Hello,

We are a small machine builder making ceiling-hung assembly robots, sold and serviced by dealers. Please design a four-axis SCARA arm for us, 150 a year. We cannot pay for hardened moulds or press tools, and two fitters build every robot.

It must carry 10 kg at 700 mm reach with a 200 mm vertical stroke, and work all round, in to 220 mm from its own axis. The tool turns one full turn each way. Unloaded we need 400°/s at the shoulder, 500°/s at the elbow, 1,400 mm/s vertically and 2,400°/s at the tool, and half of that with 10 kg. It presses parts home with 200 N and should repeat within 0.05 mm.

It hangs from two parallel beams, 80 mm deep with a 170 mm gap, on four M10 screws in a 195 mm square, put in from below. Above the mounting face 400 mm is free, including for lifting covers off. With the tool raised, nothing may hang lower than 650 mm below that face. Two people lift it into place, so 40 kg at most.

Our cabinet gives 230 V and drives motors totalling 1,950 W. Its cable ends in a size 10B industrial plug, with two 6 mm air hoses beside it. Bring both air lines and at least 12 signal lines to the outer arm. Grippers clamp on a 25 h7 shaft and need 30 mm of it free.

Open product lies below. Nothing may trail outside the arm, and the joints must not drip grease. The load must not sink when power fails, and the arm must know its position when power returns. Dealers must be able to change wearing parts without unbolting the base from the beams.

Regards,
Product manager

## Design

**What swings below the beams**

1. **The swinging load governs, not the hanging one.** At full reach 10 kg gives 10 × 9.81 × 0.7 = 69 N m at the shoulder. With the quill down, a payload centred at its tip is 560 mm below the elbow bearing. At 225 and 300°/s it is accelerated at 0.385 × 9.2² + 0.315 × 3.9² = 37 m/s², which makes 370 N and 208 N m. Full speed would make four times that, and the elbow bearing bears 260 N m. So the cabinet's controller must divide all speeds by √(1 + 0.3 × payload in kg), which is half at 10 kg.

2. **Links of 315 and 385 mm.** At 146° of elbow, its limit, the quill stands 215 mm from the shoulder axis, and the tall lift cover passes the inner arm with about 37 mm to spare. Equal links of 350 mm would leave about 18 mm.

3. **The outer arm hangs on a 135 mm spacer.** The lift with its cover stands 328 mm above the outer arm. With the spacer its cover passes 12 mm under the base plate. Without it, the cover would rise above the mounting face and strike the beams.

**Turning the arms with the cables inside**

4. **Hollow strain wave reducers, 50:1, used as 51:1.** They have little backlash, and the harness passes through them. Belts alone would need about 8:1 twice; 160 teeth at 5 mm pitch are 255 mm across, in an arm 139 mm wide. Each reducer's crossed-roller bearing carries the arm below it. With the arm's own mass I estimate tilts of 425 and 219 N m against 580 and 260, still to be tested.

5. **Motors beside the joints, on short belts.** This leaves the reducers' centres free.
   - Shoulder: 750 W, 32:40 teeth. Rated 2.39 × 1.25 × 51 × 0.75 = 114 N m, held to the reducer's 99; peak 200. Payload and arm are roughly 10 kg m², so it reaches 225°/s in about 0.2 s.
   - Elbow: 400 W, 28:32 teeth. Rated 51 N m, peak 100. At 600°/s its motor turns 5,830 rpm, of 6,000 allowed.

6. **The harness twists only between clamps.** Twelve lines pass the shoulder and nine the elbow. A clamp above and below each joint holds the bundle, and an acetal sleeve keeps it off the fast shaft. Under the inner arm's hump the nine lines part at plugs and air unions, so the outer arm comes off as a module.

**Lifting and rolling one shaft**

7. **A plain ball spline with a separate ball screw.** A combined screw-spline would save the column and rail, but its greased screw thread would come out over the product. Here the screw stays under the cover. Its lead is 20 mm: at 10 mm, 1,400 mm/s would need 8,400 rpm. The 400 W motor gives 2π × 1.27 / 0.020 × 0.85 = 339 N, set at 335.

8. **The brake sits on the screw.** Payload and carriage, about 12.5 kg, ask 12.5 × 9.81 × 0.020 / 2π = 0.39 N m; it holds 1.3. There it also holds if the lift belt breaks.

9. **Polyurethane buffers end the stroke, 2 mm beyond it.** The one for the upper end, at 340 N/mm, takes 25 J in 12.1 mm with 4.1 kN. A circlip groove good for 6 kN carries the stop collar.

10. **Roll has two belt stages, 18:62 and 20:60, or 10.33:1.** A single stage would need 186 teeth, 296 mm across. A motor on the carriage would add 1.1 kg to the lifted mass and a moving cable. So the motor hangs in a pod under the arm. It gives 11.8 N m rated and 20 peak. The peak pulls 20 / 0.0477 = 419 N in the last belt, which bears 28 × 20 = 560 N.

**Hanging between the beams**

11. **The shoulder motor stands shaft down in a hood between the beams.** The hood's rim is 162 mm wide in the 170 mm gap. Its service plate starts 85 mm up, above the beams, so the encoders' backup cell is changed in place. The connector's insert passes the hood's window. So, once the service plate and the two air tubes are released, the hood lifts off with the harness still wired.

12. **The base plate is 19 mm aluminium.** A 425 N m tilt puts 425 / (2 × 0.195) = 1.1 kN on each M10 screw of a pair, and across the corners 425 / 0.276 = 1.5 kN on one. Their heads are sunk, to clear the passing cover.

**Making 150 a year without hard moulds or press tools**

- Arms: extruded 6063-T6, sawn and milled. One simple die each gives straight closed tubes; castings would need cores and more machining.
- Base plate, stools, deck, column, carriage and head: milled 6061-T6, with related bores cut in one set-up.
- Neck, spacer, adapter, pulleys and quill housing: turned 6061-T6, for true pilots.
- Hood: sand cast A356 with 3° taper. It is deep and hollow, and bears the connector.
- Hump, pod and quill cover: ABS moulded in two-plate aluminium tools, with at least 1° draft and no slides.
- Brackets, shelf, belt guard, caps and hatches: laser-cut sheet, bent where needed.
- Stop collar and idler axle: turned C45 steel.
- Bought: motors, reducers, ball screw, spline, rail, brake, bearings, belts, motor pulleys, connectors and clamps.

**Order of assembly**

1. Fit reducer, pulley, motor and belt to the base plate, then the neck with its O-ring and sleeve.
2. Build the inner arm with elbow drive, spacer and connector shelf. Bolt it to the neck through its hatch.
3. In the outer arm, fit the idler with its narrow belt already round it, then the roll motor, quill housing, spline, roll belt and belt guard.
4. Build the lift on its own deck and lower it over the quill. Tighten deck and ball nut with the carriage down, so that the lift takes its place from the quill. Drop its motor into the slack belt.
5. Bolt the outer arm to the spacer through its hatch. Thread and clamp the harness, then close the covers.
6. Push the stop collar up, snap in the circlip, draw the collar down on it and clamp it.

For service, turn the arm forward along the gap: the hump, 102 mm wide, then lifts between the beams. For the lift and roll belts, the outer arm comes down to a bench.

**Check against the brief**

- 10 kg, 700 mm, 200 mm stroke: met by geometry and drive ratings; bearing tilt to be tested, above all with the payload's centre below the tip. Each 100 mm there adds 37 N m at the elbow, so the 41 N m in hand are gone at about 110 mm; for deeper loads the controller must slow the arms further.
- All round, in to 220 mm: met, 215 mm with ±180° and ±146°.
- One tool turn each way: met, ±360°.
- Speeds: met at 450°/s, 600°/s, 1,600 mm/s and 2,700°/s unloaded, and half of each with 10 kg centred up to 110 mm below the tip.
- Pressing 200 N: met. The lift gives 335 N, and the push tilts the shoulder by 140 N m.
- Repeating within 0.05 mm: to be tested. The inner arm's open top is the place to watch.
- Beams and screws: met, with 4 mm each side of the hood.
- 400 mm above: met by the robot itself. The connector's levers reach 203 mm, and about 347 mm while the hood is lifted over the motor. The cabinet's plug and its cable's bend have 400 − 188 = 212 mm above the housing; what they need is still to be asked.
- 650 mm below: met, 562 mm.
- 40 kg: about 32 kg by estimate, to be weighed.
- 230 V, 1,950 W: met, 750 + 3 × 400 W.
- 10B plug and air hoses: met in size and place, on the hood's roof. The insert has 12 power and 50 signal poles, and the buyer must confirm that the cabinet's plug carries matching modules.
- Two air lines and 12 signals: met, with 15 signals.
- 30 mm of free shaft: met, 35 mm, though the four spline grooves run through it.
- Nothing trailing: missed. The robot's own lines run inside, but the gripper's run outside, from the outer arm's rear cap to the tool. They must go down the quill's 14 mm bore instead; room for a loop that follows the stroke has to be worked out, and may cost a wider cover, and with it some of the 37 mm beside the inner arm.
- No dripping: arm joints have lip seals and O-rings. The quill has no bellows, so its grease film is to be tested. The leads lie greased in both joints, above hatches that still need gaskets.
- Load held without power: not yet met; the brake holds it, but for a small first drop. It closes in about 20 ms, in which a load at rest sinks by less than ½ × 9.81 × 0.02² m = 2 mm. The lift's drive must hold the load on its capacitors until then; whether the cabinet's can, the buyer has to say.
- Position kept: met, absolute encoders with a backup cell. Its 2.4 Ah or so, at 0.2 mA, last 12,000 hours without power.
- Service with the base in place: met, but for the shoulder belt the harness must be freed at the base.
- 150 a year without hardened moulds or press tools: met by the processes above. Two fitters' capacity: to be tested.

Other trade-offs: the turning axes have no hard stops, only the controller's limits. A fault could drive an arm on until it tears its 200 V leads or the lift cover strikes the inner arm, so shoulder and elbow need buffered stops just past their ranges; the shoulder's must shift, to keep the full turn. Where they sit and what they must bear has to be worked out. The elbow's range ends at ±146° to give its buffers room: the cover meets the inner arm some 8° further on, where ±150° would leave under 5°. Whether the buffers then stop it from full speed is to be tested. Stops do not keep the arms off people: the cell needs a fence whose gate stops the robot. The brake's release button needs 24 V. On the cabinet's supply alone, a hand caught under the tool in a power cut could not be freed. So a 24 V, 1.2 Ah battery module with its charger comes with each robot, to be fitted in the cabinet. It feeds that button, and only it; the brake's 8 W draw 0.33 A, which it gives for over two hours. The one caught has no hand free for both, so a helper must hold the tool up and then press it, or the load sinks onto the hand; how fast is to be tested. The harness's life in torsion is to be tested.

Stops, the drive's hold, the gripper's lines in the quill, the hatches' gaskets and the battery module are not in the model that follows, and must be there before release.

design.py (build123d, millimetres) builds the pieces and their assembly, and ends with product, the parts list, where each made piece names the folder of its shop programs. Its other words: bodies: what moves as one, the first standing still; joins: how the copies of a body hold; joints: a tree, each at 0 in the pose drawn; stops: copies that meet at the end of a range; couples: gears, screws, belts and cables; cables: drawn only; order: each copy with the way it comes from, and how far; show: about six seconds of the product at work; stands: false if it is held, hung or bolted down; mounted: what a wall, door or bench holds; yearly: how many are made in a year; spec: the ratings, loads, sizes and flows of such a product; drives: what moves each axis; tools: tool points with their payload; unit: two parts of one bought reducer or screw. Part 1 of 4:

FILE: design.py
"""Ceiling-hung four-axis SCARA robot: 700 mm reach, 200 mm stroke, 10 kg payload."""

import math
from collections import namedtuple

from build123d import *


# ---------------------------------------------------------------- shop standards
PITCH = {3: 0.5, 4: 0.7, 5: 0.8, 6: 1.0}
CLEARANCE = {3: 3.4, 4: 4.5, 5: 5.5, 6: 6.6}
COUNTERBORE = {3: 6.5, 4: 7.5, 5: 10}
THREAD_DEPTH = {3: 9, 4: 12, 5: 14, 6: 15}
SUNK_HEAD = 6.8  # countersink for ISO 10642 M3
FIT = 0.04  # a pilot is so much under its H7 bore
PRESS = 0.01  # the seat of a bearing's turning outer ring, M7
NIP = 0.3  # a clamped pair of bearings stands so far proud of its seat
LEAD_IN = 0.5
DRAFT = 1  # degrees, on the moulded covers
LEAN = math.tan(math.radians(DRAFT))
WASHER = {4: (9, 4.3, 0.8), 5: (10, 5.3, 1), 6: (12, 6.4, 1.6)}  # ISO 7089
WASHER_ROOM, WASHER_SINK = 9.5, 3.2  # sinks an M4 button head with its washer
LOCK_WASHER = (8, 4.3, 0.8)  # DIN 6798 A, as tightened
EARTH_PAD, EARTH_SINK = 11, 0.3  # bare spot faces, masked from the paint
SLOT_TRAVEL = 5  # belt tensioning
DOWEL_D, DOWEL_LENGTH, DOWEL_SEAT, DOWEL_HOLE = 4, 12, 6, 8  # ISO 2338
UP, DOWN = 1, -1
ON_FLOOR = (Align.CENTER, Align.CENTER, Align.MIN)
HANGING = (Align.CENTER, Align.CENTER, Align.MAX)
CENTRE = [(0, 0)]


def ring(diameter, count, start=0):
    """Points on a bolt circle."""
    turns = [math.radians(start + 360 * k / count) for k in range(count)]
    return [(diameter / 2 * math.cos(t), diameter / 2 * math.sin(t)) for t in turns]


def corners(length, width):
    """The corners of a centred rectangle."""
    return [(i * length / 2, j * width / 2) for i, j in ((1, 1), (-1, 1), (-1, -1), (1, -1))]


def shifted(points, x, y=0):
    return [(u + x, v + y) for u, v in points]


# ---------------------------------------------------------------- axes
REACH, INNER_LINK = 700, 315
OUTER_LINK = REACH - INNER_LINK
SHOULDER_RANGE, ELBOW_RANGE, ROLL_RANGE = 180, 146, 360
STROKE, LIFT_UP = 200, 12  # the quill stands LIFT_UP under the top of its stroke
LIFT_DOWN = STROKE - LIFT_UP
OVERRUN = 2  # from each end of the working stroke to its buffer
# Mastering: at zero a 6 mm pin passes from below through each arm into the link above it, and one through the lift's deck into the roll pulley.
# The lift's zero is a 50 mm gauge block between the quill sleeve's flange and the collar, which sits on a circlip in the quill's groove.
ZERO_PIN, ZERO_AT, ROLL_ZERO_AT = 6, (60, 45), (0, -31)  # from each axis

# ---------------------------------------------------------------- 5GT low-backlash belt drives
BELT_PITCH, PITCH_LINE, BELT_BACK, BELT_TOOTH = 5, 0.57, 1.9, 1.43
GROOVE_DEPTH, ROOT_RADIUS, TIP_RADIUS = 1.97, 1.44, 0.5
PULLEY_FLANGE, FLANGE_RISE, PULLEY_WEB, PULLEY_RECESS = 4, 2, 5, 4.5
STOCK_FLANGE, STOCK_HUB, SET_SCREW = 1.5, 8, 6


def tip_diameter(teeth):
    return teeth * BELT_PITCH / math.pi - 2 * PITCH_LINE


class Belt(namedtuple("Belt", "driver driven length width")):
    @property
    def centres(self):
        """The centre distance at which this stock length is taut."""
        free = self.length - (self.driver + self.driven) * BELT_PITCH / 2
        step = (self.driven - self.driver) * BELT_PITCH / math.pi
        return round((free + math.sqrt(free**2 - 2 * step**2)) / 4, 1)

    @property
    def face(self):
        return self.width + 2


# Working pull 28 N a mm of width: the roll belt bears 560 N, and the 20 N m peak asks 419 N; the lift belt bears 252 N, and its peak asks 196 N.
SHOULDER_BELT = Belt(32, 40, 375, 12)
ELBOW_BELT = Belt(28, 32, 400, 9)
LIFT_BELT = Belt(24, 24, 325, 9)
IDLER_BELT = Belt(18, 62, 400, 9)
ROLL_BELT = Belt(20, 60, 580, 20)

# ---------------------------------------------------------------- AC servo motors
Motor = namedtuple("Motor", "square pilot bolt_circle screw flange shaft shaft_length key key_top length")
BIG_MOTOR = Motor(80, 70, 90, 6, 10, 19, 35, 6, 12, 107)  # 750 W, 80 mm servo flange
SMALL_MOTOR = Motor(60, 50, 70, 5, 7.5, 14, 30, 5, 9, 92)  # 400 W, 60 mm servo flange
MOTOR_PILOT, ENCODER_CAP = 3, 22
Plug = namedtuple("Plug", "across back length height")  # on the motor's side, back from its flange
POWER_PLUG, ENCODER_PLUG, PLUG_WIDTH, PLUG_MOUTH = Plug(5.5, 44, 22, 14), Plug(-5.5, 74, 16, 12), 15, 7


def motor_bolts(motor):
    return ring(motor.bolt_circle, 4, 45)


def motor_reach(motor, belt, hub_out=False):
    """From a motor's flange to the middle of its belt; the pulley's hub faces the motor, or is turned out."""
    return motor.shaft_length - belt.face / 2 - STOCK_FLANGE - (STOCK_HUB + 0.5 if hub_out else 1)


# ---------------------------------------------------------------- hollow strain wave reducers
Reducer = namedtuple("Reducer", "flange flange_h ring ring_h output lip lip_h drop boss boss_h pilot wave wave_z shaft bore")
SHOULDER_REDUCER = Reducer(142, 3.5, 138, 24, 106, 110, 3.5, 41, 90, 12, 70, 80, -26, 45, 36)  # size 32
ELBOW_REDUCER = Reducer(110, 3.5, 106, 19, 80, 80, 2, 22, 78, 20, 60, 60, -11.5, 38, 29)  # long size 25; half of it stands inside the arm
REDUCER_RATIO = 51  # 50:1 with the circular spline as the output
SHOULDER_RING_BOLTS, SHOULDER_OUTPUT_BOLTS = ring(126, 12), ring(94, 12, 15)
ELBOW_RING_BOLTS, ELBOW_RING_SINK = ring(96, 12), 6
JOINT_CIRCLE = 71
ELBOW_OUTPUT_BOLTS = ring(JOINT_CIRCLE, 16)
SEAL_SPIGOT, PILOT_RECESS = 6, 6.5
SEAL_CORD, SEAL_GROOVE, SEAL_DEPTH = 1.5, 2, 1.15
ARM_PILOT, ARM_SPIGOT, CABLE_BORE = 56, 5, 46
SLEEVE_FLANGE, SLEEVE_FLANGE_H, SLEEVE_SEAT, SLEEVE_GAP, SLEEVE_WALL = 50, 2.8, 2.5, 3, 1.5

# A ring pulley caps the end of a hollow shaft; level is its underside above the link's
RingPulley = namedtuple("RingPulley", "belt seat bore recess bolts screw level flange")
SHOULDER_PULLEY = RingPulley(SHOULDER_BELT, SHOULDER_REDUCER.shaft, 35, 48, ring(40.5, 6), 3, 23, PULLEY_FLANGE)
ELBOW_PULLEY = RingPulley(ELBOW_BELT, ELBOW_REDUCER.shaft, 28, 40.5, ring(33.5, 6), 3, 22, PULLEY_FLANGE)
ROLL_PULLEY = RingPulley(ROLL_BELT, 47, 28, 74, ring(37, 6), 4, 25.5, 0)
ROLL_FLANGE_T, ROLL_FLANGE_BOLTS = 1.52, {UP: ring(82, 6, 30), DOWN: ring(82, 6)}  # a screwed ring on each side guides the roll belt


def pulley_height(pulley):
    return pulley.belt.face + pulley.flange


def pulley_seat(pulley):
    return pulley_height(pulley) - PULLEY_RECESS - PULLEY_WEB


def belt_level(pulley):
    return pulley.level + pulley.belt.face / 2


# ---------------------------------------------------------------- base (origin: shoulder axis, plate's underside)
BASE_X = 42
PLATE_LENGTH, PLATE_WIDTH, PLATE_H, PLATE_CORNER = 240, 224, 19, 4
CEILING_SQUARE = 195
CEILING_HOLE, CEILING_BOLTS = 11, shifted(corners(CEILING_SQUARE, CEILING_SQUARE), BASE_X)  # M10
CEILING_SEAT, CEILING_SINK = 21, 10  # sinks an M10 head and its washer, 10 clear of the quill cover's sweep
CEILING_DOWEL, CEILING_DOWELS = 6, shifted(ring(CEILING_SQUARE, 2, 90), BASE_X)
SITE_EARTH_AT = (-75, 10)  # M4, in the plate's front edge
HOOD_LENGTH, HOOD_WIDTH, HOOD_H, HOOD_TAPER, HOOD_CORNER = 222, 152, 166, 3, 5
HOOD_WALL, HOOD_ROOF, HOOD_INSIDE_CORNER, CAST_STOCK = 5, 6, 16, 2
HOOD_RIM, HOOD_RIM_H, HOOD_COVE = 5, 4, 2
HOOD_BOLTS = shifted(corners(HOOD_LENGTH - 13, HOOD_WIDTH - 13), BASE_X)
CONNECTOR_AT, CONNECTOR_FLANGE, CONNECTOR_H = (3, 26), 4, 22
CONNECTOR_WINDOW, CONNECTOR_BOLTS, INSERT_BOLTS = (65, 35, 4), corners(83, 32), corners(57, 27)  # as the 10B bulkhead housing has them
INSERT_SEAT, INSERT_EAR, CONNECTOR_DEPTH = 12, 2, 12
HOOD_UNIONS = [(-31, -10), (-10, -10)]
PORT_THREAD, PORT_PITCH, PORT_HOLE, PORT_LENGTH, UNION_H = 12, 1, 12.5, 14, 14  # M12 x 1
SERVICE_X, SERVICE_Z, SERVICE_WINDOW, SERVICE_CUT = 10, 121, (80, 50, 8), 16  # in the hood's far side, above a ceiling beam 80 deep
SERVICE_PLATE, SERVICE_T, SERVICE_BOLTS, BATTERY_AT = (104, 72, 6), 3.04, corners(92, 60), (0, 14)
EARTH_BAR, EARTH_BAR_AT, EARTH_BAR_BOLTS = (52, 10, 10), (0, 55), ring(42, 2)
INNER_EARTH_AT, OUTER_EARTH_AT, EARTH_NOTCH = (-152, 0), (41, 20), 13  # under the hump, and over a notch in the hatch's window
BOARD_T, BOARD_CORNER, STANDOFF_D, STANDOFF_H = 1.6, 2, 4.2, 8
BATTERY_BOARD, BATTERY_BOARD_AT, BATTERY_BOARD_HOLES = (66, 22), (0, -10), ring(58, 2)  # on the service plate
BATTERY_PLUGS = {"cell": (-19, 5), "spare": (-9, 5), "encoders": (10, 5)}

# Motor stools bridge their belts
Stool = namedtuple("Stool", "motor length width channel top height foot bolts")
STOOL_FOOT_H = 8
SHOULDER_MOTOR_Z = belt_level(SHOULDER_PULLEY) + motor_reach(BIG_MOTOR, SHOULDER_BELT)
SHOULDER_STOOL = Stool(BIG_MOTOR, 82, 88, 76, 10, SHOULDER_MOTOR_Z - PLATE_H, 120, corners(50, 105))

# Rubber-lined P-clips, DIN 3016. The screw draws each shut on a bundle that packs no tighter than 19.3, 17.1 and 12.7.
Clamp = namedtuple("Clamp", "bore reach")  # reach: from the bundle's middle to the screw
SHOULDER_CLAMP, ELBOW_CLAMP, LEAD_CLAMP = Clamp(18, 17), Clamp(16, 17), Clamp(11, 14)
CLAMP_WALL, CLAMP_WIDTH, CLAMP_BAND, CLAMP_TABS, CLAMP_END = 3, 12, 9, 1.6, 4


def clamp_height(clamp):
    """From the face that a clamp is screwed to, to the middle of its bundle."""
    return clamp.bore / 2 + CLAMP_WALL


# A bracket above each joint and a stay below it carry the clamps between which the harness twists
CLAMP_FACE, CLINCH_SHANK = clamp_height(ELBOW_CLAMP), 5.4
BRACKET_T, BRACKET_H, BRACKET_WIDTH, BRACKET_LEG, BRACKET_TOE = 1.9, 38, 36, 40, 60
BRACKET_HEAD, BRACKET_HEAD_H, BRACKET_CLAMP_Z = 48, 14, 51
BRACKET_BOLTS = [(53, -11), (53, 11)]
STAY_X, STAY_FOOT, STAY_WIDTH, STAY_H, STAY_BUNDLE_Z = -70, 23, 32, 36, 28  # in each arm, from the axis that it hangs from
STAY_BOLTS = [(-15, -9), (-15, 9)]
STAY_PLACE = Pos(STAY_X, CLAMP_FACE, 0) * Rot(0, 0, -90)
CLIP_BASE, CLIP_LOOP, CLIP_WALL = (16, 12), (10, 17), 1.5  # self-adhesive cable clips

# ---------------------------------------------------------------- neck and spacer
NECK_D, NECK_H = 111, 52
NECK_BOLTS, NECK_DOWEL, NECK_SINK = ring(JOINT_CIRCLE, 8, 22.5), [(JOINT_CIRCLE / 2, 0)], 36
SPACER_H, SPACER_TUBE, SPACER_ROUND = 135, 62, 2
SPACER_FOOT, SPACER_FOOT_H, SPACER_CONE = 104, 12, 10
SPACER_BOLTS, SPACER_DOWEL = ring(JOINT_CIRCLE, 16), [(46, 0)]
ADAPTER_D, ADAPTER_H, ADAPTER_CONE, SKIRT_D, SKIRT_H = 81, 10, 3.5, 95, 19
SPACER_HEAD, SPACER_HEAD_H, ADAPTER_WEB = 82, 10, 4  # the spacer's head and its screws lie inside the adapter's skirt
SPACER_TOP, ADAPTER_DOWEL = SPACER_H - ADAPTER_WEB, ring(JOINT_CIRCLE, 1, 360 / 32)

# ---------------------------------------------------------------- arms (origin: the axis they hang from, underside)
Arm = namedtuple("Arm", "front back width belly height")
INNER_ARM = Arm(-380, 80, 131, 139, 80)
OUTER_ARM = Arm(-442, 68, 113, 121, 68)
ARM_WALL, ARM_SIDE, ARM_INSIDE_CORNER, ARM_STOCK = 8, 4.5, 4, 0.5
ARM_CORNER, CAP_T, CAP_INSET = 2, 2.28, (3.5, 4)
HATCH, HATCH_T, HATCH_CORNER, HATCH_PLAY, HATCH_WINDOW = 96, 3.04, 10, 0.5, 84
HATCH_BOLTS = corners(78, 78)
WINDOW_WIDTH, WINDOW_CORNER = 82, 8


def cap_bolts(arm):
    return shifted(corners(arm.width - 2 * CAP_INSET[0], arm.height - 2 * CAP_INSET[1]), 0, arm.height / 2)


ELBOW_X = -INNER_LINK
ELBOW_MOTOR_X = ELBOW_X + ELBOW_BELT.centres
ELBOW_MOTOR_Z = belt_level(ELBOW_PULLEY) + motor_reach(SMALL_MOTOR, ELBOW_BELT, hub_out=True)
ELBOW_STOOL = Stool(SMALL_MOTOR, 64, 78, 60, 8, ELBOW_MOTOR_Z - ARM_WALL, 0, corners(40, 69))
HUMP_X, HUMP_LENGTH, HUMP_WIDTH, HUMP_H, HUMP_TAPER, HUMP_ROUND, HUMP_CORNER = -244, 206, 96, 59, 2, 8, 3.5
HUMP_RIM_LENGTH, HUMP_RIM_WIDTH, HUMP_RIM_H = 224, 102, 4
HUMP_BOLTS, HUMP_WINDOW, SHELL = corners(215, 60), 196, 2.5
STOOL_CLAMPS = [(x, y) for x, y in ELBOW_STOOL.bolts if y < 0]  # hold the harness beside the elbow motor

# The connector shelf under the hump, where the outer arm's harness is unplugged. Its foot roofs the elbow belt.
SHELF_X, SHELF_FRONT, SHELF_BACK, SHELF_TOE, SHELF_DROP = -255, -27, 29, -16, 44
SHELF_WIDTH, SHELF_LEDGE, SHELF_SPAN, SHELF_PLAY = 60, 23, 86, 2
SHELF_BOLTS = shifted(corners(37, 76), -2.5)
SHELF_COLUMNS, SHELF_ROWS = (-15, 2, 16), (-20, 0, 20)
Coupler = namedtuple("Coupler", "poles pitch rating width length")  # a keyed, latching socket and plug; the plugs pass the elbow's sleeve one after another
COUPLERS = {"Power": Coupler(4, 4.2, "600 V 9 A", 10, 10), "Earth": Coupler(2, 4.2, "600 V 9 A", 6, 10), "Encoder": Coupler(8, 2, "50 V 2 A", 6, 10),
            "Brake": Coupler(4, 2, "50 V 2 A", 6, 6), "Signal": Coupler(16, 1.5, "50 V 1 A", 6, 14)}
SOCKET_WALL, SOCKET_H, SOCKET_TAIL, SOCKET_PLAY, PLUG_NOSE, PLUG_H, BARB = 1, 9, 8, 0.1, 8, 9, 0.6
SHELF_LINES = {  # kind, column and row; two couplers of a kind are keyed differently
    "air 1": ("Air", 0, 2), "user": ("Signal", 1, 2), "brake": ("Brake", 2, 2),
    "air 2": ("Air", 0, 1), "roll power": ("Power", 1, 1), "outer earth": ("Earth", 2, 1),
    "lift power": ("Power", 0, 0), "lift encoder": ("Encoder", 1, 0), "roll encoder": ("Encoder", 2, 0)}


def shelf_points(kind):
    return [(SHELF_COLUMNS[column], SHELF_ROWS[row]) for other, column, row in SHELF_LINES.values() if other == kind]


QUILL_X = -OUTER_LINK
IDLER_X = QUILL_X + ROLL_BELT.centres
ROLL_MOTOR_X = IDLER_X - IDLER_BELT.centres
SCREW_OFFSET = 50  # ball screw behind the quill
SCREW_X = QUILL_X + SCREW_OFFSET
LIFT_MOTOR_X = SCREW_X + LIFT_BELT.centres
PULLEY_WINDOW, WINDOW_END, ROLL_WINDOW = 100, -200, 38
LEAD_SLOT, LEAD_Y, LEAD_NOTCH = (24, 16), SMALL_MOTOR.square / 2 + PLUG_MOUTH, 20  # a motor's plugs pass the slots, the roll motor's cables the notch of its plate
BUSH_WALL, BUSH_LIP, BUSH_SQUEEZE, BUSH_ROOM = 1, 0.8, 0.25, 1.5
ARM_CLIP_AT = (-55, 43)  # on floor and ceiling, for the lines that turn back from the stay

# The belt guard: a trough along the outer arm's far wall that keeps the motors' and the brake's leads from the belts and the idler
GUARD_PLACE = Pos(-305, 39.5, 28) * Rot(0, 0, -7.5)
GUARD_LENGTH, GUARD_H, GUARD_APRON, GUARD_DROP = 168, 32, 26, 3  # the roll motor's leads go down behind the apron
GUARD_FLOOR = (17, 35)  # its width at each end
GUARD_EARS, GUARD_EAR, GUARD_EAR_END = [(40, 11), (111, 20)], 14, 4
GUARD_CLAMP_AT = (160, 27)

# ---------------------------------------------------------------- roll drive
MOTOR_PLATE_T = 6.35
ROLL_PLATE, ROLL_PLATE_BOLTS = (64, 88, 15), corners(36, 74)  # slotted, and screwed from the pod's side
POD_LENGTH, POD_WIDTH, POD_H, POD_CORNER, POD_ROUND = 76, 96, 110, 20, 3
POD_WALL = 2
POD_FLANGE, POD_FLANGE_H, POD_BOLTS = (86, 106, 4), 8, corners(72, 92)
IDLER_Z, IDLER_BEARING, IDLER_BORE = 9, (10, 22, 6), 16  # one 6900 in the wheel, two in the pinion
IDLER_RECESS, IDLER_RECESS_H = 48, 5  # room for the axle's flange
IDLER_H, IDLER_BOSS = ROLL_PULLEY.level - IDLER_Z, 36  # the boss is the pinion's lower flange
PINION_SPIGOT, PINION_PRESS = IDLER_H - IDLER_RECESS_H - IDLER_BEARING[2], 0.05  # knurled, and pressed into the wheel
AXLE_FLANGE, AXLE_FLANGE_H, AXLE_SHOULDER, AXLE_BOLTS = 44, 5, 12.5, ring(34, 4, 45)
TONGUE_D, TONGUE_WIDTH, TONGUE_H, TONGUE_PLAY = 16, 8, 3, 0.1  # guides the axle in a slot of the arm's floor
AXLE_SEAT, AXLE_TOP = IDLER_Z + IDLER_RECESS_H, ROLL_PULLEY.level + ROLL_BELT.face
IDLER_SPACER_BORE, IDLER_SPACER_H = IDLER_BEARING[0] + 0.2, AXLE_TOP - AXLE_SEAT - 3 * IDLER_BEARING[2]
HOUSING_D, HOUSING_H = 86, 35
HOUSING_PILOT, HOUSING_BORE, HOUSING_BOLTS = 62, 50, ring(74, 4, 45)
SPLINE_RING, SPLINE_RING_H, SPLINE_FLANGE, SPLINE_FLANGE_H, SPLINE_BOLTS = 58, 17, 75, 7, ring(66, 6)
BUFFER_D, COLLAR_BUFFER_H = 40, 47  # polyurethane tube, 340 N/mm: it takes the lift's 25 J in 12.1 mm, with 4.1 kN
BUFFER_BORE, BUFFER_PRESS = 30, 0.4
QUILL_SLEEVE_H, QUILL_SLEEVE_BORE, QUILL_SLEEVE_FLANGE_H = 12, 27, 8  # the collar's buffer is pressed over it
SPLINE_Z = -HOUSING_H + QUILL_SLEEVE_FLANGE_H + SPLINE_FLANGE_H
QUILL_D, QUILL_TIP, QUILL_GROOVE = 25, -147, 3  # tool end: 25 h7
QUILL_BORE, QUILL_FLAT = 14, (10, 25, 1)
COLLAR_D, COLLAR_H = 53, 16
COLLAR_Z = -QUILL_TIP - HOUSING_H - COLLAR_BUFFER_H - OVERRUN - LIFT_UP - COLLAR_H
COLLAR_SLIT, COLLAR_SCREW_X, COLLAR_SEAT = 2, 17.5, 8
CIRCLIP_GROOVE, CIRCLIP_SLOT, CIRCLIP_T, CIRCLIP_RIM, CIRCLIP_LUG = 23.9, 1.3, 1.2, 3, 4.4  # DIN 471 25 x 1.2: between the splines its groove bears 6 kN
COLLAR_RECESS, COLLAR_RECESS_H = 35, 1.5  # the collar sits on the circlip and hides it
CIRCLIP_Z = COLLAR_Z + COLLAR_RECESS_H - CIRCLIP_T

# ---------------------------------------------------------------- lift
SCREW_D, SCREW_LEAD, SCREW_THREAD = 16, 20, 10
SCREW_BEARING, HEAD_BEARING, QUILL_BEARING = (12, 28, 8), (8, 16, 5), (20, 42, 12)  # 7001, 688, 7004; the nuts close the preload of each back-to-back pair
NUT_D, NUT_BODY, NUT_FLANGE, NUT_FLATS, NUT_FLANGE_H, NUT_BOLTS = 28, 35, 48, 40, 10, ring(38, 4, 45) + ring(38, 2, 90)  # DIN 69051 ball nut
NUT_HOLE, DECK_HOLE = 28.5, 4.8  # nut and deck float until they are tightened with the carriage down: the lift takes its place from the quill
DECK_Z, DECK_T, DECK_FRONT, DECK_WIDTH, DECK_CORNER = OUTER_ARM.height, 12, -SCREW_OFFSET - 28, 100, 4
DECK_BOSS, DECK_H, DECK_BORE, DECK_BOLTS = 48, 22, 23, shifted(corners(76, 89), 21)
DECK_CHANNEL, DECK_CHANNEL_H = 48, 3.5  # the lift belt runs in the deck's underside
COLUMN_CLIPS = (80, 200)
RETAINER_T, SCREW_RETAINER_BORE, SCREW_RETAINER_BOLTS = 3.04, 23, ring(38, 4, 45)
BUFFER_H, BUFFER_FLOOR, BUFFER_SEAT, BUFFER_BULGE, QUILL_HOLE = 32, 5, 3, 47, 28  # the lower buffer stands round the quill and meets the carriage: 25 J in 10 mm
BUFFER_ROOM = 15  # over the ball nut, when the collar meets its buffer; the rail's block has 14, in which that buffer takes 33 J
CARRIAGE_Z = DECK_Z + BUFFER_FLOOR + BUFFER_H + OVERRUN + LIFT_DOWN
CARRIAGE_H, CARRIAGE_WIDTH, CARRIAGE_BACK, CARRIAGE_BORE, CARRIAGE_RELIEF, CARRIAGE_CORNER = 35, 56, 74, 35, 1, 2
QUILL_RETAINER_BOLTS, LOCK_NUT_H = ring(48.5, 4, 45), 6
RAIL_WIDTH, RAIL_H, RAIL_LENGTH, RAIL_PITCH, RAIL_SINK, RAIL_START = 15, 12.5, 286, 60, 5.3, 2  # size 15 profile rail
BLOCK_H, BLOCK_FLANGE, BLOCK_BOLTS = 24, 7, corners(41, 26)
COLUMN_WIDTH, COLUMN_DEPTH, RAIL_GROOVE = 30, 20, 1
COLUMN_BOLTS, COLUMN_DOWELS = ring(17, 2, 90), ring(11, 2)
RAIL_X = CARRIAGE_BACK - SCREW_OFFSET + BLOCK_H  # from the ball screw, like COLUMN_X
COLUMN_X = RAIL_X - RAIL_GROOVE + COLUMN_DEPTH / 2
DECK_BACK = COLUMN_X + COLUMN_DEPTH / 2
CARRIAGE_TOP = CARRIAGE_Z + CARRIAGE_H
HEAD_Z, HEAD_T, HEAD_D, HEAD_BORE = CARRIAGE_TOP + NUT_FLANGE_H + LIFT_UP + OVERRUN + BUFFER_ROOM, 7, 58, 14
HEAD_RELIEF, HEAD_RELIEF_H = 10.5, 2  # over the ball nut's screws
COLUMN_Z = DECK_Z + DECK_T
COLUMN_H = HEAD_Z - COLUMN_Z
RAIL_HOLES = [RAIL_START + RAIL_LENGTH / 2 + k * RAIL_PITCH for k in range(-2, 3)]
SCREW_Z, QUILL_BEARING_TOP = DECK_Z + DECK_H + NIP, CARRIAGE_TOP + NIP
DECK_SEAT, CARRIAGE_SEAT = 2 * SCREW_BEARING[2] - NIP, 2 * QUILL_BEARING[2] - NIP
HEAD_FLOAT, HEAD_SHOULDER, HEAD_GAP = 0.25, 10, 1  # the upper bearing floats in its seat
HEAD_SEAT = HEAD_BEARING[2] + 2 * HEAD_FLOAT
BRAKE_D, BRAKE_H, BRAKE_BOLTS, BRAKE_SINK, BRAKE_FLAT = 56, 14, ring(48, 3, 60), 4, 0.5
LIFT_PLATE, LIFT_PLATE_T, LIFT_PLATE_BOLTS = (60, 100, 4), 7.94, corners(40, 90)
LIFT_CHANNEL, LIFT_CHANNEL_H = 66, 3  # in the motor plate's underside
LIFT_MOTOR_Z = DECK_Z + LIFT_PLATE_T
# One flange on each pulley guides the lift belt: the screw's below it, the motor's above. So the motor drops into the loop, and lifts out of it.
LIFT_REACH = MOTOR_PILOT + 1 + STOCK_FLANGE + LIFT_BELT.face / 2
LIFT_BELT_Z = LIFT_MOTOR_Z - LIFT_REACH
BELT_PASSAGE = 10  # a new belt passes upright between lift pulley and roll pulley
LIFT_PULLEY_Z = AXLE_TOP + ROLL_FLANGE_T + BELT_PASSAGE
LIFT_PULLEY_H = SCREW_Z - 2 * SCREW_BEARING[2] - LIFT_PULLEY_Z
LIFT_FLANGE, LIFT_FACE, LIFT_HUB, LIFT_HUB_NOSE, LIFT_NOSE_H, LIFT_NUT_ROOM, LIFT_NUT_SEAT = 1, 10.5, 21, 17, 1.5, 27, 5.5
KEY, KEY_LENGTH, KEY_TOP, KEY_Z = 4, 8, 7.5, 11  # DIN 6885 A

# ---------------------------------------------------------------- quill cover (origin: quill axis, arm's top)
COVER_H, COVER_BACK, STEP_H, STEP_BACK, COVER_WIDTH = 328, 129, 105, 190, 108
COVER_ROUND, COVER_TOP_ROUND, STEP_ROUND, STEP_COVE, SWEEP_ROUND = 9, 14, 10, 6, 2
COVER_FRONT, FOOT_FRONT = (-48, -43), (-55, -41)  # crown and corners of the bowed front
PROW_WIDTH, PROW_ROOT = 72, -32  # the body's front is narrowed, beside the foot's screws
FOOT_BACK, FOOT_H, FOOT_CORNER = 203, 19, 4
NOSE_D, CHEEK_D, NOSE_DROP, NOSE_SLOPE_END = 79, 83, 5, 60
SWEEP = [(73, 178), (69, 141), (56, 99), (39, 71), (21, 55), (-4, 45), (-32, 40), (-60, 38)]
CHEEK = [(39, COVER_H), (36, 270), (31, 204), (18, 140), (3, 110), (-13, 93)]
COVER_WALL, COVER_SINK, SCREW_BOSS = 3, 15.5, 12
COVER_BOLTS = [(x, side * y) for x, y in ((-38, 47), (196, 25)) for side in (-1, 1)]

# ---------------------------------------------------------------- board tray and user ports
BRAKE_BOARD, BRAKE_BOARD_HOLES = (70, 30), corners(62, 22)
BRAKE_BOARD_PLACE = Pos(-6, 0, STANDOFF_H) * Rot(0, 0, -90)  # on the tray, which is the outer arm's hatch
BRAKE_PLUGS = {"brake": (-19, -8), "harness": (-14, 8), "button": (19, -8), "lamp": (19, 8)}
BUTTON_AT, LAMP_AT, USER_AT, ARM_UNIONS = (-38, 46), (-38, 22), (0, 46), [(-14, 22), (14, 22)]

# ---------------------------------------------------------------- heights above the tool's tip
OUTER_Z = -QUILL_TIP
SPACER_Z = OUTER_Z + OUTER_ARM.height
INNER_Z = SPACER_Z + SPACER_H + ADAPTER_H + ELBOW_REDUCER.drop
NECK_Z = INNER_Z + INNER_ARM.height
BASE_Z = NECK_Z + NECK_H + SHOULDER_REDUCER.drop


# ================================================================ features
def spots(points, z, way=UP):
    """Places on a level face that looks up or down."""
    return [Pos(x, y, z) * Rot(0 if way == UP else 180, 0, 0) for x, y in points]


def end_spots(points, x, way):
    """Places (y, z) on a face that looks along +x or -x."""
    return [Pos(x, y, z) * Rot(0, 90 * way, 0) for y, z in points]


def holes(places, diameter, depth):
    with Locations(*places):
        Cylinder(diameter / 2, depth, align=HANGING, mode=Mode.SUBTRACT)


def cones(places, diameter, depth, angle):
    with Locations(*[place * Pos(0, 0, -depth) for place in places]):
        Cone(0, diameter / 2, diameter / 2 / math.tan(math.radians(angle / 2)), align=HANGING, mode=Mode.SUBTRACT)


def counterbored(places, size, depth, sink=None):
    holes(places, CLEARANCE[size], depth)
    holes(places, COUNTERBORE[size], sink or size + 0.5)


def bosses(points, diameter, height):
    """Kept out of a moulding's room: they widen away from its rim, which is at z = 0."""
    with Locations(*spots(points, 0, UP if height > 0 else DOWN)):
        Cone(diameter / 2, diameter / 2 + LEAN * abs(height), abs(height), align=ON_FLOOR, mode=Mode.SUBTRACT)


def moulded_counterbores(places, depth, sink):
    holes(places, CLEARANCE[4], depth)
    with Locations(*places):
        Cone(COUNTERBORE[4] / 2, COUNTERBORE[4] / 2 + LEAN * sink, sink, align=HANGING, mode=Mode.SUBTRACT)


def moulding(skin, room):
    with BuildPart() as shell:
        add(skin)
        add(room, mode=Mode.SUBTRACT)
    return shell.part


def countersunk(places, depth):
    holes(places, CLEARANCE[3], depth)
    cones(places, SUNK_HEAD, 0, 90)


def tapped(places, size):
    """Blind threads, drilled three pitches deeper."""
    core, drilled = size - PITCH[size], THREAD_DEPTH[size] + 3 * PITCH[size]
    holes(places, core, drilled)
    cones(places, core, drilled, 118)
    holes(places, size, THREAD_DEPTH[size])


def dowel_holes(places, diameter=DOWEL_D):
    holes(places, diameter, DOWEL_HOLE)
    holes(places, diameter - 0.2, DOWEL_HOLE + 1)
    cones(places, diameter - 0.2, DOWEL_HOLE + 1, 118)


def seat(place, diameter, depth):
    """A pilot bore with its lead-in."""
    holes([place], diameter, depth)
    with Locations(place):
        Cone(diameter / 2 - LEAD_IN, diameter / 2 + LEAD_IN, 2 * LEAD_IN, align=HANGING, mode=Mode.SUBTRACT)


def rounded(length, width, radius, x=0, y=0, z=0):
    with BuildSketch(Plane.XY.offset(z)) as outline:
        with Locations((x, y)):
            RectangleRounded(length, width, radius) if radius else Rectangle(length, width)
    return outline.sketch


def slots(points, width, z=0, travel=SLOT_TRAVEL):
    with BuildSketch(Plane.XY.offset(z)) as outline:
        with Locations(*points):
            SlotCenterToCenter(travel, width)
    return outline.sketch


def half_section(outline):
    """A turned section from (diameter, z) corners; a third value is a chamfer, or a radius if negative."""
    outline = [p for p, q in zip(outline, outline[1:] + outline[:1]) if p[:2] != q[:2]]
    with BuildSketch(Plane.XZ) as section:
        Polygon(*[(p[0] / 2, p[1]) for p in outline], align=None)
        for d, z, edge in [p for p in outline if len(p) == 3]:
            corner = section.vertices().sort_by_distance((d / 2, z, 0))[0]
            chamfer(corner, edge) if edge > 0 else fillet(corner, -edge)
    return section.sketch


def tooth_gap(teeth):
    """One side of a 5GT gap on +x: where it leaves the tips, where its two radii meet, and the centres of these."""
    tips, apart = tip_diameter(teeth) / 2, ROOT_RADIUS + TIP_RADIUS
    root, tip = tips - GROOVE_DEPTH + ROOT_RADIUS, tips - TIP_RADIUS
    turn = math.acos((root**2 + tip**2 - apart**2) / (2 * root * tip))
    spoke = Vector(math.cos(turn), math.sin(turn))
    return spoke * tips, (Vector(root, 0) * TIP_RADIUS + spoke * tip * ROOT_RADIUS) / apart, spoke * tip, Vector(root, 0)


def grooves(teeth, z):
    """The tooth gaps of a 5GT pulley."""
    mouth, flank, _, root = tooth_gap(teeth)
    bottom, clear = root - Vector(ROOT_RADIUS, 0), mouth + mouth.normalized()
    with BuildSketch() as gap:
        with BuildLine():
            for side in (1, -1):
                RadiusArc((mouth.X, side * mouth.Y), (flank.X, side * flank.Y), side * TIP_RADIUS)
            ThreePointArc(flank, bottom, (flank.X, -flank.Y))
            Polyline(mouth, clear, (clear.X, -clear.Y), (mouth.X, -mouth.Y))
        make_face()
    with BuildSketch(Plane.XY.offset(z)) as gaps:
        with PolarLocations(0, teeth):
            add(gap.sketch)
    return gaps.sketch


def flange_diameter(teeth):
    return round(tip_diameter(teeth) + 2 * FLANGE_RISE)


# ================================================================ base
def plate_outline():
    return rounded(PLATE_LENGTH, PLATE_WIDTH, PLATE_CORNER, BASE_X)


BASE_STOOL_BOLTS = shifted(SHOULDER_STOOL.bolts, SHOULDER_BELT.centres)
BASE_M4 = [(-x, -y) for x, y in BRACKET_BOLTS]
BASE_EARTH = spots(shifted(EARTH_BAR_BOLTS, *EARTH_BAR_AT), PLATE_H - EARTH_SINK)
SITE_EARTH = end_spots([SITE_EARTH_AT], BASE_X - PLATE_LENGTH / 2, -1)


def earth_bar_pad():
    return rounded(EARTH_BAR[0] + 6, EARTH_BAR[1] + 3, 4, *EARTH_BAR_AT, PLATE_H)


def make_base_plate():
    with BuildPart() as plate:
        extrude(plate_outline(), PLATE_H)
        seat(spots(CENTRE, 0, DOWN)[0], SHOULDER_REDUCER.boss, PLATE_H)
        holes(spots(CEILING_BOLTS, PLATE_H), CEILING_HOLE, PLATE_H)
        holes(spots(CEILING_BOLTS, 0, DOWN), CEILING_SEAT, CEILING_SINK)
        dowel_holes(spots([ZERO_AT], 0, DOWN), ZERO_PIN)
        holes(spots(CEILING_DOWELS, PLATE_H), CEILING_DOWEL, PLATE_H)
        counterbored(spots(SHOULDER_RING_BOLTS, PLATE_H), 5, PLATE_H)
        counterbored(spots(HOOD_BOLTS, 0, DOWN), 4, PLATE_H)
        tapped(spots(BASE_STOOL_BOLTS, PLATE_H), 5)
        extrude(earth_bar_pad(), -EARTH_SINK, mode=Mode.SUBTRACT)
        tapped(spots(BASE_M4, PLATE_H) + BASE_EARTH + SITE_EARTH, 4)
    return plate.part


def tapered(length, width, radius, taper, z, x=0):
    """The section at height z of a box whose sides lean in."""
    lean = 2 * z * math.tan(math.radians(taper))
    return rounded(length - lean, width - lean, radius, x, z=z)


def hood_rim(stock=0, z=0):
    return rounded(HOOD_LENGTH + 2 * (HOOD_RIM + stock), HOOD_WIDTH + 2 * (HOOD_RIM + stock), HOOD_CORNER + stock, BASE_X, z=z)


def hood_room():
    with BuildPart() as room:
        loft([tapered(HOOD_LENGTH - 2 * HOOD_WALL, HOOD_WIDTH - 2 * HOOD_WALL, HOOD_INSIDE_CORNER, HOOD_TAPER, z, BASE_X) for z in (-CAST_STOCK, HOOD_H - HOOD_ROOF)])
        fillet(room.faces().sort_by(Axis.Z)[-1].edges(), HOOD_WALL)
    return room.part


def hood_skin():
    """The hood's outside as cast, with stock on its roof, its seat and round its rim."""
    with BuildPart() as skin:
        loft([tapered(HOOD_LENGTH, HOOD_WIDTH, HOOD_CORNER, HOOD_TAPER, z, BASE_X) for z in (0, HOOD_H + CAST_STOCK)])
        fillet(skin.faces().sort_by(Axis.Z)[-1].edges(), 2 * CAST_STOCK)
        loft([hood_rim(CAST_STOCK, -CAST_STOCK), hood_rim(CAST_STOCK - 0.3, HOOD_RIM_H)])
        fillet(skin.faces().filter_by(Axis.Z).sort_by(Axis.Z)[1].inner_wires()[0].edges(), HOOD_COVE)
    return skin.part


SERVICE_PLACE = Pos(SERVICE_X, HOOD_WIDTH / 2 - SERVICE_Z * math.tan(math.radians(HOOD_TAPER)), SERVICE_Z) * Rot(HOOD_TAPER - 90, 0, 0)
SERVICE_SCREWS = [SERVICE_PLACE * place for place in spots(SERVICE_BOLTS, 0)]


def service_window():
    return Plane.XZ.offset(-HOOD_WIDTH / 2) * rounded(*SERVICE_WINDOW, SERVICE_X, SERVICE_Z)


def make_service_plate():
    """Carries the backup cell and the battery board; the connector's terminals lie behind it."""
    with BuildPart() as plate:
        extrude(rounded(*SERVICE_PLATE), SERVICE_T)
        holes(spots(SERVICE_BOLTS, SERVICE_T), CLEARANCE[3], SERVICE_T)
        holes(spots([BATTERY_AT], SERVICE_T), 3, SERVICE_T)
        holes(spots(shifted(BATTERY_BOARD_HOLES, *BATTERY_BOARD_AT), SERVICE_T), STANDOFF_D, SERVICE_T)
    return plate.part


def make_hood():
    casting = moulding(hood_skin(), hood_room())
    with BuildPart() as hood:
        add(casting)
        extrude(hood_rim(), HOOD_H, mode=Mode.INTERSECT)
        tapped(spots(HOOD_BOLTS, 0, DOWN), 4)
        extrude(rounded(*CONNECTOR_WINDOW, *CONNECTOR_AT, HOOD_H), -HOOD_ROOF - 1, mode=Mode.SUBTRACT)
        holes(spots(shifted(CONNECTOR_BOLTS, *CONNECTOR_AT), HOOD_H), 4, HOOD_ROOF + 1)
        holes(spots(HOOD_UNIONS, HOOD_H), PORT_THREAD, HOOD_ROOF + 1)
        extrude(service_window(), SERVICE_CUT, mode=Mode.SUBTRACT)
        holes(SERVICE_SCREWS, 3, HOOD_WALL + 2)
    return hood.part


def motor_stool(stool, clamps=()):
    with BuildPart() as bridge:
        Box(stool.length, stool.width, stool.height, align=ON_FLOOR)
        if stool.foot:
            Box(stool.length, stool.foot, STOOL_FOOT_H, align=ON_FLOOR)
            extrude(slots(stool.bolts, CLEARANCE[5]), STOOL_FOOT_H, mode=Mode.SUBTRACT)
        else:
            tapped(spots(stool.bolts, 0, DOWN), 4)
        Box(stool.length, stool.channel, stool.height - stool.top, align=ON_FLOOR, mode=Mode.SUBTRACT)
        seat(Pos(0, 0, stool.height), stool.motor.pilot, stool.top)
        holes(spots(motor_bolts(stool.motor), stool.height), stool.motor.screw, stool.top)
        if clamps:
            tapped(spots(clamps, stool.height), 4)
    return bridge.part


def make_shoulder_stool():
    return motor_stool(SHOULDER_STOOL)


def make_elbow_stool():
    return motor_stool(ELBOW_STOOL, STOOL_CLAMPS)


def ring_pulley_section(pulley):
    tips, flange, face, top = tip_diameter(pulley.belt.driven), flange_diameter(pulley.belt.driven), pulley.belt.face, pulley_height(pulley)
    rim = [(flange, face), (flange, top, LEAD_IN)] if pulley.flange else []
    return half_section([
        (pulley.seat, 0, LEAD_IN), (tips, 0), (tips, face), *rim,
        (pulley.recess, top), (pulley.recess, top - PULLEY_RECESS), (pulley.bore, top - PULLEY_RECESS),
        (pulley.bore, pulley_seat(pulley)), (pulley.seat, pulley_seat(pulley))])


def ring_pulley(pulley):
    with BuildPart() as wheel:
        revolve(ring_pulley_section(pulley), Axis.Z)
        extrude(grooves(pulley.belt.driven, 0), pulley.belt.face, mode=Mode.SUBTRACT)
        holes(spots(pulley.bolts, pulley_height(pulley) - PULLEY_RECESS), CLEARANCE[pulley.screw], PULLEY_WEB)
    return wheel.part


def make_shoulder_pulley():
    return ring_pulley(SHOULDER_PULLEY)


def make_elbow_pulley():
    return ring_pulley(ELBOW_PULLEY)


def make_roll_pulley():
    blank, top = ring_pulley(ROLL_PULLEY), pulley_height(ROLL_PULLEY)
    with BuildPart() as wheel:
        add(blank)
        tapped(spots(ROLL_FLANGE_BOLTS[UP], top) + spots(ROLL_FLANGE_BOLTS[DOWN], 0, DOWN), 3)
        dowel_holes(spots([ROLL_ZERO_AT], top - PULLEY_RECESS), ZERO_PIN)
    return wheel.part


def make_roll_flange():
    return flat_ring(flange_diameter(ROLL_BELT.driven), ROLL_PULLEY.recess, ROLL_FLANGE_T, ROLL_FLANGE_BOLTS[UP])


def sleeve_length(reducer, pulley):
    return reducer.drop - SEAL_SPIGOT + SLEEVE_SEAT + pulley.level + pulley_height(pulley) + 4


def sleeve_section(reducer, pulley):
    """The guard that keeps the harness off a wave generator."""
    outside, top = reducer.bore - SLEEVE_GAP, sleeve_length(reducer, pulley)
    inside, flange = outside - 2 * SLEEVE_WALL, SLEEVE_FLANGE - 0.1
    return half_section([(inside, 0, -2), (flange, 0, LEAD_IN), (flange, SLEEVE_FLANGE_H), (outside, SLEEVE_FLANGE_H), (outside, top), (inside, top, -0.8)])


def make_shoulder_sleeve():
    with BuildPart() as sleeve:
        revolve(sleeve_section(SHOULDER_REDUCER, SHOULDER_PULLEY), Axis.Z)
    return sleeve.part


def make_elbow_sleeve():
    with BuildPart() as sleeve:
        revolve(sleeve_section(ELBOW_REDUCER, ELBOW_PULLEY), Axis.Z)
    return sleeve.part


def folded(plane, points, bends):
    """The side of a bent sheet. Each bend names the point at its inner corner and the one at its outer."""
    with BuildSketch(plane) as side:
        Polygon(*points, align=None)
        for inner, outer in bends:
            for corner, radius in ((points[inner], BRACKET_T), (points[outer], 2 * BRACKET_T)):
                fillet(side.vertices().sort_by_distance((*corner, 0))[0], radius)
    return side.sketch


BRACKET_CLAMP = end_spots([(ELBOW_CLAMP.reach, BRACKET_CLAMP_Z)], CLAMP_FACE, -1)[0]
BRACKET_TOP = BRACKET_CLAMP_Z + BRACKET_HEAD_H / 2


def make_harness_bracket():
    """Steps over the joint's pulley, and holds its clamp over the sleeve."""
    t, face, leg, h = BRACKET_T, CLAMP_FACE, BRACKET_LEG, BRACKET_H
    side = folded(Plane.XZ, [(face, BRACKET_TOP), (face, h - t), (leg, h - t), (leg, 0), (BRACKET_TOE, 0),
                             (BRACKET_TOE, t), (leg + t, t), (leg + t, h), (face + t, h), (face + t, BRACKET_TOP)], [(8, 1), (2, 7), (6, 3)])
    head = Plane.YZ.offset(face) * rounded(BRACKET_HEAD, BRACKET_HEAD_H, t, y=BRACKET_CLAMP_Z)
    with BuildPart() as bracket:
        extrude(side, BRACKET_WIDTH / 2, both=True)
        extrude(head, t)
        holes([BRACKET_CLAMP], CLINCH_SHANK, t)
        holes(spots(BRACKET_BOLTS, t), CLEARANCE[4], t)
    return bracket.part


STAY_CLAMP = end_spots([(0, STAY_BUNDLE_Z - ELBOW_CLAMP.reach)], 0, 1)[0] * Rot(0, 0, -90)


def make_harness_stay():
    """Its clamp grips the bundle after a joint, so that the twist never reaches a plug or a crimp."""
    t = BRACKET_T
    side = folded(Plane.XZ, [(-STAY_FOOT, 0), (0, 0), (0, STAY_H), (-t, STAY_H), (-t, t), (-STAY_FOOT, t)], [(4, 1)])
    with BuildPart() as stay:
        extrude(side, STAY_WIDTH / 2, both=True)
        holes([STAY_CLAMP, *spots(STAY_BOLTS, t)], CLINCH_SHANK, t)
    return stay.part


def shelf_wings():
    """The part of the shelf's top that lies on the ledges of the arm's window."""
    return rounded(SHELF_LEDGE - SHELF_FRONT - SHELF_PLAY, SHELF_SPAN, BRACKET_T, (SHELF_FRONT + SHELF_LEDGE - SHELF_PLAY) / 2)


def socket_size(coupler, wider=0):
    return coupler.width + 2 * (SOCKET_WALL + wider), coupler.length + 2 * (SOCKET_WALL + wider)


def shelf_cutouts():
    with BuildSketch() as cutouts:
        for kind, coupler in COUPLERS.items():
            with Locations(*shelf_points(kind)):
                Rectangle(*socket_size(coupler, SOCKET_PLAY))
        with Locations(*shelf_points("Air")):
            Circle(PORT_HOLE / 2)
        with Locations(*SHELF_BOLTS):
            Circle(CLEARANCE[4] / 2)
    return cutouts.sketch


def make_connector_shelf():
    t, back, foot = BRACKET_T, SHELF_BACK, -SHELF_DROP
    side = folded(Plane.XZ, [(SHELF_FRONT, t), (SHELF_FRONT, 0), (back - t, 0), (back - t, foot + t), (SHELF_TOE, foot + t),
                             (SHELF_TOE, foot), (back, foot), (back, t)], [(2, 7), (3, 6)])
    wings, cutouts = shelf_wings(), shelf_cutouts()
    with BuildPart() as shelf:
        extrude(side, SHELF_WIDTH / 2, both=True)
        extrude(wings, t)
        extrude(cutouts, t, mode=Mode.SUBTRACT)
    return shelf.part


GUARD_CLAMP = Pos(*GUARD_CLAMP_AT, BRACKET_T)
GUARD_FLOOR_X = GUARD_APRON + 2


def guard_floor():
    """Its edge follows the arm's wall."""
    with BuildSketch() as floor:
        Polygon((GUARD_FLOOR_X, 0), (GUARD_LENGTH, 0), (GUARD_LENGTH, GUARD_FLOOR[1]), (GUARD_FLOOR_X, GUARD_FLOOR[0]), align=None)
        fillet(floor.vertices().sort_by(Axis.Y)[-2:], BRACKET_T)
    return floor.sketch


def guard_fence():
    """The wall toward the belts, above the floor's bend; a relief parts the apron from that bend."""
    t, top = BRACKET_T, GUARD_H - 3 * BRACKET_T
    with BuildSketch() as fence:
        Polygon((0, -GUARD_DROP), (GUARD_APRON, -GUARD_DROP), (GUARD_APRON, 3 * t), (GUARD_FLOOR_X, 3 * t), (GUARD_FLOOR_X, 2 * t), (GUARD_LENGTH, 2 * t),
                (GUARD_LENGTH, top), (0, top), align=None)
        fillet([*fence.vertices().group_by(Axis.Y)[0], *fence.vertices().group_by(Axis.Y)[-1]], t)
        fillet([corner for corner in fence.vertices() if abs(corner.Y - 3 * t) < 0.01], t / 2)
    return fence.sketch


def make_belt_guard():
    t, h, plan, fence = BRACKET_T, GUARD_H, guard_floor(), Plane.XZ * guard_fence()
    trough = folded(Plane.YZ.offset(GUARD_FLOOR_X), [(0, 0), (GUARD_FLOOR[1], 0), (GUARD_FLOOR[1], t), (t, t), (t, h / 2), (0, h / 2)], [(3, 0)])
    ears = [folded(Plane.YZ.offset(x), [(0, h / 2), (t, h / 2), (t, h - t), (y + GUARD_EAR_END, h - t), (y + GUARD_EAR_END, h), (0, h)], [(2, 5)]) for x, y in GUARD_EARS]
    with BuildPart() as guard:
        extrude(trough, GUARD_LENGTH - GUARD_FLOOR_X, dir=(1, 0, 0))
        extrude(plan, h, dir=(0, 0, 1), mode=Mode.INTERSECT)
        extrude(fence, t, dir=(0, 1, 0))
        for ear in ears:
            extrude(ear, GUARD_EAR / 2, both=True)
        holes(spots(GUARD_EARS, h), 3, t)
        holes([GUARD_CLAMP], CLINCH_SHANK, t)
    return guard.part

def bare_board(size, fixings):
    with BuildPart() as board:
        extrude(rounded(*size, BOARD_CORNER), BOARD_T)
        holes(spots(fixings, BOARD_T), 3.2, BOARD_T)
    return board.part


def make_battery_board():
    return bare_board(BATTERY_BOARD, BATTERY_BOARD_HOLES)


def make_brake_board():
    return bare_board(BRAKE_BOARD, BRAKE_BOARD_HOLES)


# ================================================================ neck and spacer
def lower_spigot():
    return [(CABLE_BORE, -ARM_SPIGOT, -1.5), (ARM_PILOT - FIT, -ARM_SPIGOT, LEAD_IN), (ARM_PILOT - FIT, 0)]


def upper_spigot(reducer, z):
    top = z + SEAL_SPIGOT
    return [(reducer.pilot - FIT, z), (reducer.pilot - FIT, top, LEAD_IN), (SLEEVE_FLANGE, top, LEAD_IN), (SLEEVE_FLANGE, top - SLEEVE_SEAT), (CABLE_BORE, top - SLEEVE_SEAT)]


def seal_groove(reducer, z):
    root, low = reducer.pilot - 2 * SEAL_DEPTH, z + (SEAL_SPIGOT - SEAL_GROOVE) / 2
    return half_section([(root, low), (reducer.pilot, low), (reducer.pilot, low + SEAL_GROOVE), (root, low + SEAL_GROOVE)])


def neck_section():
    return half_section([*lower_spigot(), (NECK_D, 0, LEAD_IN), (NECK_D, NECK_H, -1.5), *upper_spigot(SHOULDER_REDUCER, NECK_H)])


def make_neck():
    with BuildPart() as neck:
        revolve(neck_section(), Axis.Z)
        revolve(seal_groove(SHOULDER_REDUCER, NECK_H), Axis.Z, mode=Mode.SUBTRACT)
        counterbored(spots(SHOULDER_OUTPUT_BOLTS, 0, DOWN), 5, NECK_H, NECK_SINK)
        tapped(spots(NECK_BOLTS, 0, DOWN), 6)
        dowel_holes(spots(NECK_DOWEL, 0, DOWN))
    return neck.part


def adapter_section():
    cone = ADAPTER_D + 2 * ADAPTER_CONE
    return half_section([
        (CABLE_BORE, -ADAPTER_WEB), (SPACER_HEAD, -ADAPTER_WEB), (SPACER_HEAD, -SKIRT_H, LEAD_IN), (SKIRT_D, -SKIRT_H, -SPACER_ROUND), (SKIRT_D, 0, -SPACER_ROUND),
        (cone, 0), (cone, LEAD_IN), (ADAPTER_D, LEAD_IN + ADAPTER_CONE), (ADAPTER_D, ADAPTER_H), *upper_spigot(ELBOW_REDUCER, ADAPTER_H)])


def make_elbow_adapter():
    """Sixteen screws clamp it between the spacer and the reducer's output: 240 N m by friction, against the motor's 164 at stall."""
    with BuildPart() as adapter:
        revolve(adapter_section(), Axis.Z)
        revolve(seal_groove(ELBOW_REDUCER, ADAPTER_H), Axis.Z, mode=Mode.SUBTRACT)
        holes(spots(ELBOW_OUTPUT_BOLTS, ADAPTER_H), CLEARANCE[4], ADAPTER_H + ADAPTER_WEB)
        dowel_holes(spots(ADAPTER_DOWEL, -ADAPTER_WEB, DOWN))
    return adapter.part


def spacer_section():
    under_head, head = SPACER_TOP - SPACER_HEAD_H, SPACER_HEAD - FIT
    return half_section([
        *lower_spigot(), (SPACER_FOOT, 0, LEAD_IN), (SPACER_FOOT, SPACER_FOOT_H, -SPACER_ROUND),
        (SPACER_TUBE + 2 * SPACER_CONE, SPACER_FOOT_H), (SPACER_TUBE, SPACER_FOOT_H + SPACER_CONE), (SPACER_TUBE, under_head),
        (head, under_head, LEAD_IN), (head, SPACER_TOP, LEAD_IN), (CABLE_BORE, SPACER_TOP, LEAD_IN)])


def make_spacer():
    """A long key reaches the head's screws through the holes in the foot."""
    with BuildPart() as spacer:
        revolve(spacer_section(), Axis.Z)
        holes(spots(SPACER_BOLTS, 0, DOWN), 5, SPACER_FOOT_H + SPACER_CONE)
        dowel_holes(spots(SPACER_DOWEL, 0, DOWN))
        holes(spots(ELBOW_OUTPUT_BOLTS, SPACER_TOP), CLEARANCE[4], SPACER_HEAD_H)
        holes(spots(ADAPTER_DOWEL, SPACER_TOP), DOWEL_D, SPACER_HEAD_H)
    return spacer.part


# ================================================================ arms
def barrel(arm, side, flat, radius):
    """An arm's bellied outline, drawn in by side at the flanks and by flat above and below."""
    bulge = (arm.belly - arm.width) / 2
    flank = (arm.height**2 / 4 + bulge**2) / (2 * bulge)
    middle, belly = arm.height / 2, arm.belly / 2 - side
    edge = arm.belly / 2 - flank + math.sqrt((flank - side) ** 2 - (middle - flat) ** 2)
    with BuildSketch() as outline:
        with BuildLine():
            for way in (1, -1):
                ThreePointArc((way * edge, flat), (way * belly, middle), (way * edge, arm.height - flat))
            for z in (flat, arm.height - flat):
                Line((-edge, z), (edge, z))
        make_face()
        fillet(outline.vertices(), radius)
    return outline.sketch


def arm_profile(arm):
    """The extruded section, with stock on its top and underside."""
    outside, inside = barrel(arm, 0, -ARM_STOCK, ARM_CORNER), barrel(arm, ARM_SIDE, ARM_WALL, ARM_INSIDE_CORNER)
    with BuildSketch() as profile:
        add(outside)
        add(inside, mode=Mode.SUBTRACT)
    return profile.sketch


def hatch_recess():
    return rounded(HATCH + 2 * HATCH_PLAY, HATCH + 2 * HATCH_PLAY, HATCH_CORNER + HATCH_PLAY)


def plan_of(frame, points):
    """Points of a placed piece, seen from above in its arm."""
    return [tuple((frame * Pos(*point)).position)[:2] for point in points]


STAY_SCREWS = plan_of(STAY_PLACE, STAY_BOLTS)


def arm_tube(arm, bolts, screw, dowel):
    """What both arms share: the faced tube, the threads for its caps, the joint it hangs from, the hatch under that and the stay beside it."""
    profile = Plane.YZ.offset(arm.front) * arm_profile(arm)
    with BuildPart() as tube:
        extrude(profile, arm.back - arm.front, dir=(1, 0, 0))
        Box(2 * REACH, 2 * arm.belly, arm.height, align=ON_FLOOR, mode=Mode.INTERSECT)
        tapped(end_spots(cap_bolts(arm), arm.front, -1) + end_spots(cap_bolts(arm), arm.back, 1), 3)
        seat(Pos(0, 0, arm.height), ARM_PILOT, ARM_WALL)
        holes(spots(bolts, arm.height), CLEARANCE[screw], ARM_WALL)
        holes(spots(dowel, arm.height), DOWEL_D, ARM_WALL)
        extrude(hatch_recess(), HATCH_T, mode=Mode.SUBTRACT)
        holes(spots(CENTRE, ARM_WALL), HATCH_WINDOW, ARM_WALL)
        holes(spots(HATCH_BOLTS, ARM_WALL), 3, ARM_WALL)
        counterbored(spots(STAY_SCREWS, 0, DOWN), 4, ARM_WALL)
        holes(spots([ZERO_AT], arm.height), ZERO_PIN, ARM_WALL)
        holes(spots([ZERO_AT], ARM_WALL), CLEARANCE[ZERO_PIN], ARM_WALL)
    return tube.part


def hump_windows():
    """Over the pulley, over the motor, and between them a narrower one, whose ledges carry the connector shelf."""
    front, back = HUMP_X - HUMP_WINDOW / 2, HUMP_X + HUMP_WINDOW / 2
    spans = (front, SHELF_X + SHELF_FRONT - 1, WINDOW_WIDTH), (SHELF_X + SHELF_LEDGE, back, WINDOW_WIDTH), (ELBOW_X, ELBOW_MOTOR_X, SHELF_WIDTH + 2 * SHELF_PLAY)
    return [rounded(end - start, width, WINDOW_CORNER, (start + end) / 2, z=INNER_ARM.height) for start, end, width in spans]


INNER_FLOOR_M4 = shifted(ELBOW_RING_BOLTS + BRACKET_BOLTS, ELBOW_X) + [INNER_EARTH_AT]
INNER_STOOL_SLOTS = shifted(ELBOW_STOOL.bolts, ELBOW_MOTOR_X)


def make_inner_arm():
    tube = arm_tube(INNER_ARM, NECK_BOLTS, 6, NECK_DOWEL)
    with BuildPart() as arm:
        add(tube)
        for window in hump_windows():
            extrude(window, -ARM_WALL, mode=Mode.SUBTRACT)
        holes(spots(shifted(SHELF_BOLTS, SHELF_X), INNER_ARM.height), 4, ARM_WALL)
        holes(spots(shifted(HUMP_BOLTS, HUMP_X), INNER_ARM.height), 3, ARM_WALL)
        seat(spots([(ELBOW_X, 0)], 0, DOWN)[0], ELBOW_REDUCER.boss, ARM_WALL)
        holes(spots(INNER_FLOOR_M4, ARM_WALL), 4, ARM_WALL)
        holes(spots([INNER_EARTH_AT], ARM_WALL), EARTH_PAD, EARTH_SINK)
        holes(spots(shifted([ZERO_AT], ELBOW_X), ARM_WALL), ZERO_PIN, ARM_WALL)
        extrude(slots(INNER_STOOL_SLOTS, CLEARANCE[4]), ARM_WALL, mode=Mode.SUBTRACT)
        extrude(slots(INNER_STOOL_SLOTS, WASHER_ROOM), WASHER_SINK, mode=Mode.SUBTRACT)
    return arm.part
